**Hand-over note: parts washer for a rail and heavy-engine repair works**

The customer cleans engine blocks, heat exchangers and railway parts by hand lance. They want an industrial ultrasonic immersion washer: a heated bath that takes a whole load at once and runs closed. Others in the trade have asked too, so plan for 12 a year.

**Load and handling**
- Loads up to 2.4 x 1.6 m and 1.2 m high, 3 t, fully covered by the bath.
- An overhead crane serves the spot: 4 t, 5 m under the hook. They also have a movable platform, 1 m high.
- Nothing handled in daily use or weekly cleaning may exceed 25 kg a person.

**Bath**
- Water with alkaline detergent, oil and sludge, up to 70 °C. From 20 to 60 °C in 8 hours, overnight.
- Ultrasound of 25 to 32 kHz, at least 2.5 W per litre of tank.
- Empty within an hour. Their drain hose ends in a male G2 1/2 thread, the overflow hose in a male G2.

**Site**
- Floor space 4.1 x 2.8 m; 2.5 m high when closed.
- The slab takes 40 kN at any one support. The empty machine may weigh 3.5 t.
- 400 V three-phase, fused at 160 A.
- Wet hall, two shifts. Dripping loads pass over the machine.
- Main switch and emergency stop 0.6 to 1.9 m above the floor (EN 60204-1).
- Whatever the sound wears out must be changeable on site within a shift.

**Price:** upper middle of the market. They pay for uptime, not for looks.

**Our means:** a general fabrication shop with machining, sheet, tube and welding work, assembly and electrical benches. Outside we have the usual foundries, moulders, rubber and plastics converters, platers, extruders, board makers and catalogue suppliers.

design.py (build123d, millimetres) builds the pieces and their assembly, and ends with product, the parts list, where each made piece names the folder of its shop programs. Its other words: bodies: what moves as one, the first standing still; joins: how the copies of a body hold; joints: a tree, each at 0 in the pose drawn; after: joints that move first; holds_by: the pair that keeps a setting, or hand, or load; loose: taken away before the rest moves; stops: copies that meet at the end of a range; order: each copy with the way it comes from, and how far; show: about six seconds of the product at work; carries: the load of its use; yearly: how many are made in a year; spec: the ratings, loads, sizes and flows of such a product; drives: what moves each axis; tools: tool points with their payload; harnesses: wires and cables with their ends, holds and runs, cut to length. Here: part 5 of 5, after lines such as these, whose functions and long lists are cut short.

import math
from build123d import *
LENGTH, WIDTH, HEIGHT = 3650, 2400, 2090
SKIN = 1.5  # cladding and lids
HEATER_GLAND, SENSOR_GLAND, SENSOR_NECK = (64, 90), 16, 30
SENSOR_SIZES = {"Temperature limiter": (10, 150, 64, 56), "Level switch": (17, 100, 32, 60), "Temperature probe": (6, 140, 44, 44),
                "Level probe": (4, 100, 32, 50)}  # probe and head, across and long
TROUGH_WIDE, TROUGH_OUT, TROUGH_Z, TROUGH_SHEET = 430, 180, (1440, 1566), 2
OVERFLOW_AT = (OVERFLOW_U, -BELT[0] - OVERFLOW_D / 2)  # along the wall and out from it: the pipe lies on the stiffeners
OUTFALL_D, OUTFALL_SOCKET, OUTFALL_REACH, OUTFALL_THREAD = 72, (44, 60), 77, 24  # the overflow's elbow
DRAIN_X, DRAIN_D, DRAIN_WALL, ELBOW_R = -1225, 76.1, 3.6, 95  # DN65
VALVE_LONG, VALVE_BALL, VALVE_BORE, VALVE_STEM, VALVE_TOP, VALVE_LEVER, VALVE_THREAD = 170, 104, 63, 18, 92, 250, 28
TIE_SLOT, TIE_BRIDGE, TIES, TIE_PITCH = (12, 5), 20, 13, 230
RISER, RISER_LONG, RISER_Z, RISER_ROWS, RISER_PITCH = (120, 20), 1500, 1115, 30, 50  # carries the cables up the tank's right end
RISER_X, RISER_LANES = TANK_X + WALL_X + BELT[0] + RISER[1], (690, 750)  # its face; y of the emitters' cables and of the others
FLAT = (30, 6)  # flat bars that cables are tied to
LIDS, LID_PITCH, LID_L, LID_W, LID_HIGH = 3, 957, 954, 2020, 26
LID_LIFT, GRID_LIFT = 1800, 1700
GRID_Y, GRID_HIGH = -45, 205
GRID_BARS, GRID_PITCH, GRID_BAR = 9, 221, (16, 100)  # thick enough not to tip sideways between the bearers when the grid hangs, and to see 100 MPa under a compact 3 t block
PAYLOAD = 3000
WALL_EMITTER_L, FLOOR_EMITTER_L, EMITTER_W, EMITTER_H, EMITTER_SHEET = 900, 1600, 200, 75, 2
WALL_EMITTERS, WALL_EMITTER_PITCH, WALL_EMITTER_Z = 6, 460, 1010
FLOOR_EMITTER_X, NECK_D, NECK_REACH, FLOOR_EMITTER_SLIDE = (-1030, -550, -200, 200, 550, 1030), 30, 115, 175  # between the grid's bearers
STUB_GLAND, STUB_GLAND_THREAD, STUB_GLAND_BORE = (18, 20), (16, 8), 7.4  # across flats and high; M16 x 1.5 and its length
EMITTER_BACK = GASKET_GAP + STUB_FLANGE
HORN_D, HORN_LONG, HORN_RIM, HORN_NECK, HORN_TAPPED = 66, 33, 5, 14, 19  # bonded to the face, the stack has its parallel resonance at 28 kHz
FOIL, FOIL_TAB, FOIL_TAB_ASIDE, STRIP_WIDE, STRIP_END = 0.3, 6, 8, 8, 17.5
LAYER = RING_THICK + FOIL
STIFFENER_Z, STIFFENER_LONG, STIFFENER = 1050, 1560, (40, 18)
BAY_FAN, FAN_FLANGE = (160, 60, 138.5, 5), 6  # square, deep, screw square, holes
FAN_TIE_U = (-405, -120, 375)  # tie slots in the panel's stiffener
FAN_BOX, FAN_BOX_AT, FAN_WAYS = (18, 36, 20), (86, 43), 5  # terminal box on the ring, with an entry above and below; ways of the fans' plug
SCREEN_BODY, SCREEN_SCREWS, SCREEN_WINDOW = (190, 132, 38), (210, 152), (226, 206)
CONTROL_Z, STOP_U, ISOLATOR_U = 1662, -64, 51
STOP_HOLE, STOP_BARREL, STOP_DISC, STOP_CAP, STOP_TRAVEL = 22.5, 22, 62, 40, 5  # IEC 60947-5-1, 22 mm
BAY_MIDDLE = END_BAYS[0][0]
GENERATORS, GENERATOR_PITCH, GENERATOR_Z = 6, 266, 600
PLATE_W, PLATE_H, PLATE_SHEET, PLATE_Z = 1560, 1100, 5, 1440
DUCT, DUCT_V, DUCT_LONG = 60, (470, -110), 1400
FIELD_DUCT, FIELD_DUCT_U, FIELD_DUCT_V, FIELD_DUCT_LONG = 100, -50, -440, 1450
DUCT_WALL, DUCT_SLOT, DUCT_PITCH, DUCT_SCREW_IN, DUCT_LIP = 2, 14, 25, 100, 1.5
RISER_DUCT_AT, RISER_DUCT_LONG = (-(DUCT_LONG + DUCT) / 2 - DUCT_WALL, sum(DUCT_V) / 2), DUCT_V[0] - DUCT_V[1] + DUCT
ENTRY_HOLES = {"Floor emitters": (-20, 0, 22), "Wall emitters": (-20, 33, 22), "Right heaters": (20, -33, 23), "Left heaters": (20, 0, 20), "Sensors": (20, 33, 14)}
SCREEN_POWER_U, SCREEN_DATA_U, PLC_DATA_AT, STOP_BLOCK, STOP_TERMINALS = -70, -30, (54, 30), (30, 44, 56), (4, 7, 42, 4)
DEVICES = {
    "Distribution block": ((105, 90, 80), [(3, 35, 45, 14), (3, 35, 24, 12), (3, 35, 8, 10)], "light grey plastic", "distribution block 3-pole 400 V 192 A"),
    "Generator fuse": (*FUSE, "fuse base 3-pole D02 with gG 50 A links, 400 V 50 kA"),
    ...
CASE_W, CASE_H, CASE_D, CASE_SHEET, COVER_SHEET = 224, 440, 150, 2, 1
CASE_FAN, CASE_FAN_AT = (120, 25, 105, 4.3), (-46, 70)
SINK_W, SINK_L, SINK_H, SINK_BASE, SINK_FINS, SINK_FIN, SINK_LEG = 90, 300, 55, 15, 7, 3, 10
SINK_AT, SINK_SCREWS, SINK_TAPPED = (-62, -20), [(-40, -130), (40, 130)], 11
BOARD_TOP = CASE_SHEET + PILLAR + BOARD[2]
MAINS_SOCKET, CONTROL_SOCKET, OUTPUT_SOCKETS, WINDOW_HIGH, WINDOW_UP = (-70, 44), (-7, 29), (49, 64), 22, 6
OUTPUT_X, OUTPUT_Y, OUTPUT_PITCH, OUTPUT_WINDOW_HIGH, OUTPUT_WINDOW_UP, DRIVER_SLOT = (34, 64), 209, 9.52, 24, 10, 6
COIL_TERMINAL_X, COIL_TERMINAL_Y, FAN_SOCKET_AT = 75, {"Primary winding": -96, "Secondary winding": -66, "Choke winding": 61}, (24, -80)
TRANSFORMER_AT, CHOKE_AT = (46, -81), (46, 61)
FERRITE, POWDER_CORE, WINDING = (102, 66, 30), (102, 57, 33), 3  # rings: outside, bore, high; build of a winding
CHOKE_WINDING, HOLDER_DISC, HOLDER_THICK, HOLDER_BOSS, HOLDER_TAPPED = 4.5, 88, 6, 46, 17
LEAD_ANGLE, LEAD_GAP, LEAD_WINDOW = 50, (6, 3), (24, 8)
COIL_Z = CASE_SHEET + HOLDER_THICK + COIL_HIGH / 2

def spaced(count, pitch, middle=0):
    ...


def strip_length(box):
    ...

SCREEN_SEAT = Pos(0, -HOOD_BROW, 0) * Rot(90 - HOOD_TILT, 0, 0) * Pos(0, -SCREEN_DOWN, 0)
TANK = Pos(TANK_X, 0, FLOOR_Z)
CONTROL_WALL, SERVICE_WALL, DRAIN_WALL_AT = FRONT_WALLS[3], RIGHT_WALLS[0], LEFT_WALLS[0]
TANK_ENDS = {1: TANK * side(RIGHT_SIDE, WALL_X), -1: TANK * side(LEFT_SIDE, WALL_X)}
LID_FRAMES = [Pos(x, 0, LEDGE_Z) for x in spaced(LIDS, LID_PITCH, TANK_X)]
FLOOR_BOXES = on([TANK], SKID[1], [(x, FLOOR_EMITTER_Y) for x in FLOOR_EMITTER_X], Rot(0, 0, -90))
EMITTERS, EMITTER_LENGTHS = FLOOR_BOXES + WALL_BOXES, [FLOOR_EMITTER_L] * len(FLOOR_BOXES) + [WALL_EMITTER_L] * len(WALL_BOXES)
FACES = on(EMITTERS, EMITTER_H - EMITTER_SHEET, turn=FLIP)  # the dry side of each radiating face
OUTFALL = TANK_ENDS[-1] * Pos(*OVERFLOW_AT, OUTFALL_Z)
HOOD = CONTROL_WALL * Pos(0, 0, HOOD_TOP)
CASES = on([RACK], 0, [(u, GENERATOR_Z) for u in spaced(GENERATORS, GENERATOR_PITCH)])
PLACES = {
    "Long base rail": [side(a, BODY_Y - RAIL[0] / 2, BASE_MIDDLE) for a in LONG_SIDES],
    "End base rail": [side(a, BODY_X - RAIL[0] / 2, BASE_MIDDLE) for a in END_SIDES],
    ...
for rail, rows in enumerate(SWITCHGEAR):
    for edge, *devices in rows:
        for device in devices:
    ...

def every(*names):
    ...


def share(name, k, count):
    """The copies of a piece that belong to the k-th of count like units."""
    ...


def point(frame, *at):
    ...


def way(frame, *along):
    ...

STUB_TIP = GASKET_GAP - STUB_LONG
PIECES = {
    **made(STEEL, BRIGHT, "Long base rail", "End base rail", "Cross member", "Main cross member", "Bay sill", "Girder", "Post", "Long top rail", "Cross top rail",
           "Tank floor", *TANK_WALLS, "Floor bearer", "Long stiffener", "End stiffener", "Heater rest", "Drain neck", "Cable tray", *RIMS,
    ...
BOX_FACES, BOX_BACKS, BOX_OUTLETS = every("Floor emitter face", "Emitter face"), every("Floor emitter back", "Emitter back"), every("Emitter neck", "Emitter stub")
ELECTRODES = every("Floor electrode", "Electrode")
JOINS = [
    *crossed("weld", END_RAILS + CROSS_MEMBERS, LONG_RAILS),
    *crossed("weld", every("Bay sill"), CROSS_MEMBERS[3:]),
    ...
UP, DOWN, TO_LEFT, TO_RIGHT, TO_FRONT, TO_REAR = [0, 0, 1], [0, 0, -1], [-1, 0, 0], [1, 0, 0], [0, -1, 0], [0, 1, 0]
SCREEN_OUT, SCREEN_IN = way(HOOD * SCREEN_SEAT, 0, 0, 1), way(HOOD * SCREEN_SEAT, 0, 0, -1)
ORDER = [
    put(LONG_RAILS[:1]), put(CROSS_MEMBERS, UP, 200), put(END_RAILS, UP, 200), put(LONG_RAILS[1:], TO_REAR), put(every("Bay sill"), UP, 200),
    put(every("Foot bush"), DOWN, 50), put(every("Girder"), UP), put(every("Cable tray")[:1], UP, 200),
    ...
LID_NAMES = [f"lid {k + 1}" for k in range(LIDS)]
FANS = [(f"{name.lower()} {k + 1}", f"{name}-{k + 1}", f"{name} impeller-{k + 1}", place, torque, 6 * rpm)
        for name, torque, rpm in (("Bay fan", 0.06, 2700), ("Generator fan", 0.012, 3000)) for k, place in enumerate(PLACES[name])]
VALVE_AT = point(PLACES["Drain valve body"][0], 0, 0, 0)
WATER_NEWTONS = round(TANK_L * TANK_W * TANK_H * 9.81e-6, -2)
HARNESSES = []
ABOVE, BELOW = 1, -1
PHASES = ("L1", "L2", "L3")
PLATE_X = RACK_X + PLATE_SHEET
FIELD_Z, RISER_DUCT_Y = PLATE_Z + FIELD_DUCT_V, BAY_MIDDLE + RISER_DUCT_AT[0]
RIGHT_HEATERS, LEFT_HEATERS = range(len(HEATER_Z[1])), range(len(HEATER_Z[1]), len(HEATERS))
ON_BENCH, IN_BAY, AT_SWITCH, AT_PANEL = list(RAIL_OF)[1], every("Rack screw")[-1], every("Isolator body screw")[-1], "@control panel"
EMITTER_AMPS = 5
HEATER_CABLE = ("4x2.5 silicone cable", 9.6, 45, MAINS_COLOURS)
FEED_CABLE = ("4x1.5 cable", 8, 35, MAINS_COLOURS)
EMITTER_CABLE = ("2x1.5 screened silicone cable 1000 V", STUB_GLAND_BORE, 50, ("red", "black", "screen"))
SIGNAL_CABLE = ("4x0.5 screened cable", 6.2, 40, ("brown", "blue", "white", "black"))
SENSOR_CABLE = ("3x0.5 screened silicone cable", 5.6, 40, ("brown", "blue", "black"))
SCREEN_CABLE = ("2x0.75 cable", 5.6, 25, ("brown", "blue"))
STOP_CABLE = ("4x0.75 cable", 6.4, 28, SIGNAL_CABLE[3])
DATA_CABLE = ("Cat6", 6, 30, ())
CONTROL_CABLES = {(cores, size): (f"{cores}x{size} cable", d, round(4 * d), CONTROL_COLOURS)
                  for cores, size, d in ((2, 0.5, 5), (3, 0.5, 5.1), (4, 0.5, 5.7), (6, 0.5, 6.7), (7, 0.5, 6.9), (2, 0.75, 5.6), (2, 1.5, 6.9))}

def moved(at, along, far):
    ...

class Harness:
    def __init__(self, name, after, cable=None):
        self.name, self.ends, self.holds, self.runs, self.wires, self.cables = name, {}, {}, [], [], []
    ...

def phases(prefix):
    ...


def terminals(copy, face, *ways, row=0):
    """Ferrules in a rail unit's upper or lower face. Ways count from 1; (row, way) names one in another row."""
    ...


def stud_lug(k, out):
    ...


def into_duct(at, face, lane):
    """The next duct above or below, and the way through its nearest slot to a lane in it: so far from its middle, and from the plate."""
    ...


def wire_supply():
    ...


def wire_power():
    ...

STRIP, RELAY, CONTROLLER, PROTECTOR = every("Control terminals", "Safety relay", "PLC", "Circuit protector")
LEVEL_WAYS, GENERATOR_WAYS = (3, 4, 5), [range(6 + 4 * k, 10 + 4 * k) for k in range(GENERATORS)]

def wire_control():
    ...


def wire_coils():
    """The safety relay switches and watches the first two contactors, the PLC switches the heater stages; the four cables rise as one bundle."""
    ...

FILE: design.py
def wire_panel():
    """Screen and stop button: their cables go in by the riser duct's outer slots."""
    def socket(u, kind):
        return {"on": "Touch screen-1", "by": kind, "at": point(HOOD * SCREEN_SEAT, u, 0, -SCREEN_BODY[2]), "out": SCREEN_IN, "row": TO_RIGHT}

    button = {"on": "Stop contact block-1", "by": "ferrule", "at": point(PLACES["Stop contact block"][0], 0, STOP_BLOCK[1] / 2, -STOP_TERMINALS[2]), "out": UP, "row": TO_RIGHT, "pitch": STOP_TERMINALS[1]}
    port = {"on": CONTROLLER, "by": "RJ45", "at": point(PLACES["PLC"][0], PLC_DATA_AT[0], DEVICES["PLC"][0][1] / 2, PLC_DATA_AT[1]), "out": UP, "row": TO_REAR}
    harness = Harness("Control panel", AT_PANEL, STOP_CABLE)
    fork = harness.hold((PLATE_X + 40, RISER_DUCT_Y + 5, PLATE_Z + DUCT_V[1] + 100), UP)
    for name, cable, start, slot, lane, stop, nets, amps in (
            ("screen", SCREEN_CABLE, socket(SCREEN_POWER_U, "pluggable 5.08 2"), 9, (20, 32), terminals(PROTECTOR, ABOVE, 1, 2), ["24V_SCREEN", "0V"], 0.4),
            ("data", DATA_CABLE, socket(SCREEN_DATA_U, "RJ45"), 8, (20, 40), port, [], 0.1),
            ("stop", STOP_CABLE, button, 5, (20, 48), terminals(RELAY, ABOVE, 1, 2, 3, 4), ["S11", "S12", "S21", "S22"], 0.05)):
        duct, back = into_duct(stop["at"], ABOVE, lane)
        (x, far, level), (_, y, foot), z = back[-1], harness.at(fork), PLATE_Z + RISER_DUCT_AT[1] + slot * DUCT_PITCH
        harness.ducted(harness.end(name, start), [moved(start["at"], start["out"], 55), (x, RISER_DUCT_Y - DUCT, z), (x, y, z)], fork, "Riser duct-1", z - foot)
        harness.ducted(fork, [(x, y, level), *back[::-1]], harness.end(f"x_{name}", stop), duct, far - y)
        harness.cable(name, f"x_{name}", nets, amps, other=cable)


def fan_entry(k, face):
    at = point(PLACES["Bay fan"][k], FAN_BOX_AT[0], -face * FAN_BOX[1] / 2, FAN_BOX_AT[1])
    return {"on": f"Bay fan-{k + 1}", "by": "lead", "at": at, "out": [0, 0, face], "pitch": 0.1}  # it ends on terminals in the fan's box


def wire_fans():
    """Each lower fan is fed from the one above. Both cords and the panel's earth wire end in one plug, on a loop that lets the panel be stood aside."""
    screwed, cord, nets = every("Fan screw")[-1], CONTROL_CABLES[2, 0.75], ["24V_FANS", "0V"]
    harness, socket = Harness("Bay fans", screwed, cord), point(PLACES["Fan socket"][0], 0, 0, DEVICES["Fan socket"][0][2])
    plug = harness.end("plug", {"on": "Fan socket-1", "by": f"pluggable 5.08 {FAN_WAYS}", "at": socket, "out": TO_RIGHT, "row": TO_REAR, "after": "@service panel"})
    left, middle, right = (harness.tie("Panel stiffener-1", point(PLACES["Panel stiffener"][0], u, STIFFENER[0] / 2, STIFFENER[1] - 4), DOWN, TO_REAR, count) for u, count in zip(FAN_TIE_U, (3, 2, 1)))
    for pair, tie in enumerate((left, right), 1):
        upper = 2 * pair - 1
        fan = harness.end(f"fans{pair}", fan_entry(upper, ABOVE))
        lug = harness.tie(f"Bay fan-{upper + 1}", point(PLACES["Bay fan"][upper], BAY_FAN[0] / 2, -BAY_FAN[2] / 2, BAY_FAN[1] - 3), TO_REAR, UP, 1)  # through the frame's free hole
        harness.straight([fan, lug])
        harness.free(lug, [moved(harness.at(tie), TO_REAR, 45)], tie)
        harness.cable(fan, plug, nets, 2, (2 * pair - 1, 2 * pair))
        onward = Harness(f"Lower bay fan {pair}", screwed, cord)
        onward.straight([onward.end("upper", fan_entry(upper, BELOW)), onward.end("lower", fan_entry(upper - 1, ABOVE))])
        onward.cable("upper", "lower", nets, 1)
    harness.straight([right, middle, left])
    lug = harness.end("PE", stud_lug(2, TO_FRONT))
    harness.free(lug, [moved(moved(harness.at(lug), TO_FRONT, 50), TO_LEFT, 25)], middle)
    harness.wires.append(["PE", "PE.1", f"{plug}.{FAN_WAYS}", "2.5 mm2 green-yellow"])
    x, y, z = harness.at(left)
    harness.free(left, [(x - 20, y - 80, z), (x - 60, y - 80, z - 260), (x - 200, socket[1], z - 260), (x - 250, *socket[1:])], plug)


# ---------------------------------------------------------------- generators
def generator_socket(k, x):
    return point(CASES[k], x, CASE_H / 2 + 5, BOARD_TOP + WINDOW_UP)


def wire_generator(k):
    case, board, lane_x = CASES[k], f"Generator board-{k + 1}", CASE_W / 2 - 4
    screwed, terminal_z = share("Board screw", k, GENERATORS)[-1], BOARD_TOP + 6
    for ref, name, centre, radius, leads, reach, lane_z, nets, amps in (
            ("J5", "Primary winding", TRANSFORMER_AT, FERRITE[0] / 2 + WINDING, ((0, -5), (0, 5)), 84, 62, ("PRIMARY", "LEG_W"), 11),
            ("J6", "Secondary winding", TRANSFORMER_AT, FERRITE[0] / 2 + 2 * WINDING, ((-7, 11), (7, 11)), 78, 50, ("COLD", "HOT"), 10),
            ("J7", "Choke winding", CHOKE_AT, POWDER_CORE[0] / 2 + CHOKE_WINDING, ((0, -5), (0, 5)), 80, 55, ("HOT", "HF"), 10)):
        harness, coil = Harness(f"{name} leads {k + 1}", screwed), case * Pos(*centre, COIL_Z) * Rot(0, 0, -LEAD_ANGLE)
        height, y = (leads[0][1] + leads[1][1]) / 2, round(centre[1] - reach * math.sin(math.radians(LEAD_ANGLE)))
        harness.end("coil", {"on": f"{name}-{k + 1}", "by": "lead", "at": point(coil, radius, 0, height), "out": way(coil, 1, 0, 0), "pins": {str(n): point(coil, radius, *at) for n, at in enumerate(leads, 1)}})
        points = [point(coil, reach, 0, height), point(case, lane_x, y, lane_z), *(point(case, lane_x, COIL_TERMINAL_Y[name], z) for z in (lane_z, terminal_z))]
        harness.dressed("coil", points, harness.end("board", {"board": board, "ref": ref, "out": way(case, 1, 0, 0)}))
        harness.wires += [[net, f"coil.{n}", f"board.{n}", "1.5 mm2 silicone 1000 V white", amps] for n, net in enumerate(nets, 1)]

    harness, outlet = Harness(f"Generator fan lead {k + 1}", screwed), (CASE_FAN_AT[0] + CASE_FAN[0] / 2 - 2, CASE_SHEET + CASE_FAN[1] - CASE_H / 2, CASE_FAN_AT[1] + 30)
    harness.end("fan", {"on": f"Generator fan-{k + 1}", "by": "lead", "at": point(case, *outlet), "out": UP, "row": TO_RIGHT, "pitch": 2})
    harness.end("board", {"board": board, "ref": "J8"})
    harness.runs.append(["fan", 150, point(case, outlet[0], SINK_AT[1] - SINK_L / 2 + 10, outlet[2]), point(case, outlet[0] - 4, FAN_SOCKET_AT[1] - 20, BOARD_TOP + 36), point(case, *FAN_SOCKET_AT, BOARD_TOP + 36), "board"])
    harness.wires += [["VP", "fan.1", "board.1", "AWG24 red", 0.25], ["GND", "fan.2", "board.2", "AWG24 black", 0.25]]

    for name, cable, ref, x, lane, start, nets, pins, amps in (
            ("mains", FEED_CABLE, "J1", MAINS_SOCKET[0], (spaced(GENERATORS, 8)[k], 60), terminals("Generator terminals-1", BELOW, *range(4 * k + 1, 4 * k + 5)),
             [*(f"G{k + 1}_{net}>{net}" for net in PHASES), "PE"], (2, 3, 4, 1), 7),
            ("control", SIGNAL_CABLE, "J2", CONTROL_SOCKET[0], (spaced(GENERATORS, 6)[k], 30), terminals(STRIP, BELOW, *GENERATOR_WAYS[k]),
             ["24V_FIELD>+24V", "0V>GND", f"ENABLE{k + 1}>ENABLE", f"RUNNING{k + 1}>RUNNING"], None, 0.35)):
        harness = Harness(f"Generator {name} {k + 1}", IN_BAY, cable)
        (duct, out), (_, back) = into_duct(start["at"], BELOW, lane), into_duct(generator_socket(k, x), ABOVE, lane)
        plug = harness.end("board", {"board": board, "ref": ref}, generator_socket(k, x))
        harness.ducted(harness.end("plate", start), out + back[::-1], plug, duct, abs(out[-1][1] - back[-1][1]))
        harness.cable("plate", "board", nets, amps, pins)


# ---------------------------------------------------------------- bundles round the tank
def tray_ties(harness, tray, slots_and_counts):
    ties = [harness.tie(f"Cable tray-{tray + 1}", point(PLACES["Cable tray"][tray], spaced(TIES, TIE_PITCH)[slot], 0, SKIN), UP, TO_RIGHT, count) for slot, count in slots_and_counts]
    harness.runs += [{"via": [start, stop], "in": f"Cable tray-{tray + 1}", **harness.cover(start)} for start, stop in zip(ties, ties[1:])]
    return ties


def riser_ties(harness, lane, rows_and_counts):
    ties = [harness.tie("Cable riser-1", (RISER_X, RISER_LANES[lane], spaced(RISER_ROWS, RISER_PITCH, RISER_Z)[row]), TO_RIGHT, UP, count) for row, count in rows_and_counts]
    harness.straight(ties)
    return ties


def through_entry(harness, tie=None):
    """The bundle's hold in the cable entry, and its way there from the riser."""
    u, v, _ = ENTRY_HOLES[harness.name]
    entry = harness.hold(point(PLACES["Cable entry"][0], u, v, 1), TO_FRONT, by="Cable entry-1")
    if tie:
        (x, y, z), (across, _, level) = harness.at(tie), harness.at(entry)
        harness.free(tie, [(x + 8, y, level + math.copysign(20, z - level)), (across, y - 15, level)], entry, -8)
    return entry


def along_field_duct(harness, entry, first_lane, face, ends):
    """The bundle opens in the duct's mouth, and each cable goes on in a lane of its own."""
    (x, _, z), mouth = harness.at(entry), BAY_MIDDLE + FIELD_DUCT_U + FIELD_DUCT_LONG / 2 - 10
    fork, pitch = harness.hold((x, mouth, z), TO_FRONT), math.ceil(harness.d)
    harness.counts[entry] = len(ends)
    harness.free(entry, [], fork, 1)
    for k, key in enumerate(ends):
        duct, (bend, lane) = into_duct(harness.at(key), face, (first_lane[0] + k // 2 * pitch * face, first_lane[1] + k % 2 * pitch))
        harness.ducted(fork, [(lane[0], mouth - 90, lane[2]), lane, bend], key, duct, mouth - lane[1])

def emitter_tail(harness, k):
    """Inside the emitter the jacket ends: each core is soldered to its electrode, and the screen goes to the box. Gives the hold in the gland."""
    face, gland, back = FACES[k], PLACES["Stub gland"][k], EMITTER_H - 2 * EMITTER_SHEET
    tip, reach = -strip_length(EMITTER_LENGTHS[k]) / 2, STUB_TIP - (NECK_REACH if k < len(FLOOR_BOXES) else EMITTER_BACK) - EMITTER_SHEET
    strip, fork = harness.end(f"e{k + 1}", {"by": "strip", "at": point(gland, 0, 0, reach - 2), "along": TO_FRONT}), point(gland, 0, 0, reach - 16)
    for n, net in enumerate(("HF", "RETURN"), 1):
        level = HORN_LONG + n * LAYER + FOIL / 2
        tab = harness.end(f"{net}{k + 1}", {"on": ELECTRODES[2 * k + n - 1], "by": "solder", "at": point(face, tip, 0, level), "out": way(face, -1, 0, 0), "after": ELECTRODES[2 * k + 1]})
        harness.dressed(strip, [fork, point(face, tip - 16, 0, level)], tab)
        harness.wires.append([net, f"{strip}.{n}", f"{tab}.1", f"1.5 mm2 silicone 1000 V {harness.colours[n - 1]}", EMITTER_AMPS])
    earth = harness.end(f"PE{k + 1}", {"on": BOX_BACKS[k], "by": "weld", "at": point(face, tip - 50, 35, back), "out": way(face, 0, 0, -1), "after": f"@emitter back {k + 1}"})
    harness.dressed(strip, [fork, point(face, tip - 50, 35, back - 16)], earth)
    harness.wires.append(["PE", f"{strip}.3", f"{earth}.1", "1.5 mm2 silicone green-yellow"])
    mouth = harness.hold(point(gland, 0, 0, STUB_GLAND[1] - 6), TO_REAR, by=f"Stub gland-{k + 1}", after=f"Stub gland-{k + 1}")
    harness.free(strip, [], mouth)
    return mouth


def emitter_plugs(harness, first):
    """Six emitters' cables go to three generators, from the rear one on; the cores are ferruled after threading."""
    plugs = []
    for emitter in range(first, first + 6):
        k, socket = GENERATORS - 1 - emitter // 2, emitter % 2
        plug = {"board": f"Generator board-{k + 1}", "ref": f"J{3 + socket}", "out": UP}
        plugs.append(harness.end(f"g{emitter + 1}", plug, generator_socket(k, OUTPUT_X[socket])))
        harness.cable(f"e{emitter + 1}", plugs[-1], ["HF", "RETURN", "PE"], EMITTER_AMPS)
    return plugs


def wire_floor_emitters():
    harness = Harness("Floor emitters", IN_BAY, EMITTER_CABLE)
    tray = tray_ties(harness, 0, ((2, 1), (5, 2), (6, 3), (8, 4), (9, 5), (11, 6), (12, 6)))
    for k, tie in enumerate(tray[:-1]):
        neck = emitter_tail(harness, k)
        (x, _, z), (_, y, low) = harness.at(neck), harness.at(tie)
        harness.free(neck, [(x, y + 10, z), (x, y, low + 45)], tie, -8)
    riser = riser_ties(harness, 0, ((2, 6), (6, 6), (10, 6)))
    (_, y, z), (x, lane, _) = harness.at(tray[-1]), harness.at(riser[0])
    harness.free(tray[-1], [(x + 20, y, z), (x + 20, lane, z)], riser[0], -60)
    entry, plugs = through_entry(harness, riser[-1]), emitter_plugs(harness, 0)
    for plug in plugs[:2]:
        harness.free(entry, [(*harness.at(plug)[:2], FIELD_Z)], plug, -30)
    along_field_duct(harness, entry, (4, 42), ABOVE, plugs[2:])


def wire_wall_emitters():
    harness, first = Harness("Wall emitters", IN_BAY, EMITTER_CABLE), len(FLOOR_BOXES)
    tray = tray_ties(harness, 2, [(2 * k, k) for k in range(1, WALL_EMITTERS + 1)])
    for k, tie in enumerate(tray):
        stub = emitter_tail(harness, first + k)
        (x, _, z), (_, y, low) = harness.at(stub), harness.at(tie)
        harness.free(stub, [(x, y - 15, z), (x + 80, y, low + 25)], tie, -15)
    riser = riser_ties(harness, 0, ((20, 6), (15, 6)))
    (_, y, z), (x, lane, _) = harness.at(tray[-1]), harness.at(riser[0])
    harness.free(tray[-1], [(x + 10, y, z), (x + 5, lane, z)], riser[0], -10)
    along_field_duct(harness, through_entry(harness, riser[-1]), (24, 42), ABOVE, emitter_plugs(harness, first))


def gland_end(harness, copy, place, reach, height):
    return harness.end(copy.replace(" ", "_"), {"on": copy, "by": "lead", "at": point(place, -reach, 0, height), "out": way(place, -1, 0, 0), "pitch": 0.1})


def heater_ends(harness, numbers):
    return [gland_end(harness, f"Immersion heater-{k + 1}", PLACES["Immersion heater"][k], *HEATER_GLAND) for k in numbers]


def heater_terminals(harness, entry, lane, heaters, numbers):
    ends = []
    for heater, k in zip(heaters, numbers):
        key = harness.end(f"x{k + 1}", terminals("Heater terminals-1", BELOW, *range(4 * k + 1, 4 * k + 5)))
        harness.cable(key, heater, [*phases(f"H{k + 1}_"), "PE"], 13)
        ends.insert(0, key)
    along_field_duct(harness, entry, lane, BELOW, ends)


def wire_right_heaters():
    harness, numbers = Harness("Right heaters", IN_BAY, HEATER_CABLE), RIGHT_HEATERS
    heaters, ties = heater_ends(harness, numbers), riser_ties(harness, 1, ((5, 1), (7, 2), (10, 3)))
    for heater, tie in zip(heaters, ties):
        harness.free(heater, [(*harness.at(tie)[:2], harness.at(heater)[2])], tie, -5)
    entry = through_entry(harness, ties[-1])
    harness.free(heaters[-1], [moved(harness.at(heaters[-1]), TO_FRONT, 50), moved(harness.at(entry), TO_REAR, 150)], entry)
    heater_terminals(harness, entry, (-30, 78), heaters, numbers)


def wire_left_heaters():
    harness, numbers = Harness("Left heaters", IN_BAY, HEATER_CABLE), LEFT_HEATERS
    heaters, rung = heater_ends(harness, numbers), PLACES["Cable rung"][2]
    low, high = (harness.tie("Cable rung-3", point(rung, z, 0, FLAT[1]), TO_LEFT, UP, count) for z, count in ((-100, 2), (50, 3)))
    for heater, tie in zip(heaters, (low, low, high)):
        harness.free(heater, [(*harness.at(tie)[:2], harness.at(heater)[2])], tie)
    harness.straight([low, high])
    tray, entry = tray_ties(harness, 1, [(slot, 3) for slot in range(0, TIES, 2)]), through_entry(harness)
    _, y, z = harness.at(tray[0])
    harness.free(high, [(harness.at(high)[0] - 15, y, z + 25)], tray[0])
    harness.free(tray[-1], [(RISER_X + 30, y, z + 15), moved(harness.at(entry), TO_REAR, 220)], entry)
    heater_terminals(harness, entry, (-8, 78), heaters, numbers)


def wire_sensors():
    harness = Harness("Sensors", IN_BAY, SENSOR_CABLE)
    limiter, switch, probe, level = (gland_end(harness, f"{name}-1", PLACES[name][0], head / 2 + SENSOR_GLAND, SENSOR_NECK + long / 2) for name, (_, _, head, long) in SENSOR_SIZES.items())
    ties = riser_ties(harness, 1, ((29, 1), (23, 1), (17, 2), (15, 3)))
    for sensor, tie in ((level, ties[0]), (probe, ties[2]), (switch, ties[3])):
        x, y, _ = harness.at(tie)
        harness.free(sensor, [moved(harness.at(sensor), TO_FRONT, 25), (x + 20, y, harness.at(sensor)[2])], tie)
    entry = through_entry(harness, ties[-1])
    harness.free(limiter, [moved(harness.at(limiter), TO_FRONT, 45), moved(harness.at(entry), TO_REAR, 170)], entry)
    ends = []
    for key, sensor, end, nets, amps in (("x_level", level, terminals(STRIP, BELOW, *LEVEL_WAYS), ["24V_FIELD", "0V", "LEVEL"], 0.05),
                                         ("x_limiter", limiter, terminals(RELAY, BELOW, 7, 8), ["S31", "S32"], 0.05),
                                         ("x_switch", switch, terminals(RELAY, BELOW, 4, 5, 6), ["24V_RELAY", "0V", "S33"], 0.05),
                                         ("x_pt100", probe, terminals("Temperature module-1", BELOW, 4, 5, 6), ["RTD_A", "RTD_B", "RTD_SENSE"], 0.001)):
        harness.cable(harness.end(key, end), sensor, nets, amps)
        ends.append(key)
    along_field_duct(harness, entry, (10, 78), BELOW, ends)


for wire in (wire_power, wire_control, wire_coils, wire_floor_emitters, wire_wall_emitters, wire_right_heaters, wire_left_heaters, wire_sensors, wire_supply, wire_panel, wire_fans):
    wire()
for generator in range(GENERATORS):
    wire_generator(generator)

product = {
    "name": "industrial ultrasonic immersion parts washer",
    "yearly": 12,
    "pieces": PIECES,
    "bodies": {
        "frame": every("Long base rail"),
        **{lid: [copy for name in ("Lid", "Lid rib", "Lid eye", "Lid mat", "Lid handle", "Lid handle screw") for copy in share(name, k, LIDS)] for k, lid in enumerate(LID_NAMES)},
        "grid": every("Grid bearer", "Grid bar", "Grid hanger"),
        "isolator": every("Isolator knob"),
        "stop button": every("Emergency stop button"),
        "drain lever": every("Drain valve lever"),
        **{fan: [impeller] for fan, _, impeller, *_ in FANS}},
    "joins": JOINS,
    # Lids and grid are lifted right out; the walls and the fenders guide the grid. Isolator, stop button and valve hold by their own detent, latch and seats
    "joints": [
        *[{"name": lid, "type": "slide", "on": "frame", "moves": lid, "at": point(frame, 0, 0, 0), "axis": UP, "range": [0, LID_LIFT], "loose": True} for lid, frame in zip(LID_NAMES, LID_FRAMES)],
        {"name": "grid", "type": "slide", "on": "frame", "moves": "grid", "at": point(TANK, 0, GRID_Y, 0), "axis": UP, "range": [0, GRID_LIFT], "loose": True,
         "after": {lid: LID_LIFT for lid in LID_NAMES}},
        {"name": "isolator", "type": "hinge", "on": "frame", "moves": "isolator", "at": point(CONTROL_WALL, ISOLATOR_U, 0, CONTROL_Z), "axis": TO_FRONT, "range": [0, 90],
         "holds_by": ["Isolator knob-1", "Isolator plate-1"]},
        {"name": "stop button", "type": "slide", "on": "frame", "moves": "stop button", "at": point(CONTROL_WALL, STOP_U, 0, CONTROL_Z), "axis": TO_REAR, "range": [0, STOP_TRAVEL],
         "holds_by": ["Emergency stop button-1", "Stop button collar-1"]},
        {"name": "drain", "type": "hinge", "on": "frame", "moves": "drain lever", "at": VALVE_AT, "axis": UP, "range": [0, 90], "holds_by": ["Drain valve lever-1", "Drain valve body-1"]},
        *[{"name": fan, "type": "hinge", "on": "frame", "moves": fan, "at": point(place, 0, 0, 0), "axis": way(place, 0, 0, 1)} for fan, _, _, place, *_ in FANS]],
    "stops": [{"joint": joint, "at": at, "between": pair} for joint, end, pair in (
        ("isolator", 90, ["Isolator knob-1", "Isolator plate-1"]), ("stop button", STOP_TRAVEL, ["Emergency stop button-1", "Stop button collar-1"]),
        ("drain", 90, ["Drain valve lever-1", "Drain valve body-1"])) for at in (0, end)],
    "drives": [{"joint": fan, "by": [frame, impeller], "rated": torque, "peak": 1.5 * torque, "speed": speed, "brake": False} for fan, frame, impeller, _, torque, speed in FANS],
    "tools": [{"on": f"Grid bar-{GRID_BARS // 2 + 1}", "at": point(TANK, 0, GRID_Y, GRID_HIGH), "payload_kg": PAYLOAD}],
    "carries": [{"on": every("Grid bar"), "newtons": round(9.81 * PAYLOAD)}, {"on": every("Tank floor"), "newtons": WATER_NEWTONS}],
    "order": ORDER,
    "harnesses": HARNESSES,
    "show": [
        {"move": {"isolator": 90}, "seconds": 0.4},
        {"move": {lid: LID_LIFT for lid in LID_NAMES}, "seconds": 0.9},
        {"move": {"grid": GRID_LIFT}, "seconds": 1},
        {"move": {"grid": 0}, "seconds": 1},
        {"move": {lid: 0 for lid in LID_NAMES}, "seconds": 0.9},
        {"move": {"isolator": 0}, "seconds": 0.4},
        {"move": {fan: 1440 for fan, *_ in FANS}, "seconds": 1.5, "steady": True},
        {"move": {"stop button": STOP_TRAVEL}, "seconds": 0.3},
        {"move": {"drain": 90}, "seconds": 0.5}],
    "spec": {
        "size": [LENGTH, WIDTH, None],
        "grams": 2980000,
        "volts": 400, "watts": 88000, "use": "wet",  # heating and ultrasound; losses and controls add 3 kW
        "hot": {heater: 110 for heater in every("Immersion heater")},
        "loads": [{"in": "Tank floor-1", "bar": 0.16}],
        "mates": [[socket, "G1/2 port"] for socket in every("Sensor socket")] + [["Control panel-1", "22 hole"], ["Drain valve body-1", "G2 1/2"], ["Overflow elbow-1", "G2"]],
        "flows": [{"of": "water", "bar": 0.16, "in": point(TANK, DRAIN_X, 0, -10), "out": [VALVE_AT[0] - VALVE_LONG / 2 + 10, *VALVE_AT[1:]],
                   "open": {"drain": 90}, "shut": {"drain": 0}, "bore": 60},
                  {"of": "water", "bar": 0.16, "in": point(TANK_ENDS[-1], *OVERFLOW_AT, TROUGH_Z[0] - 10), "out": point(OUTFALL, 0, 10 - OUTFALL_REACH, 0), "bore": 50}]},
}
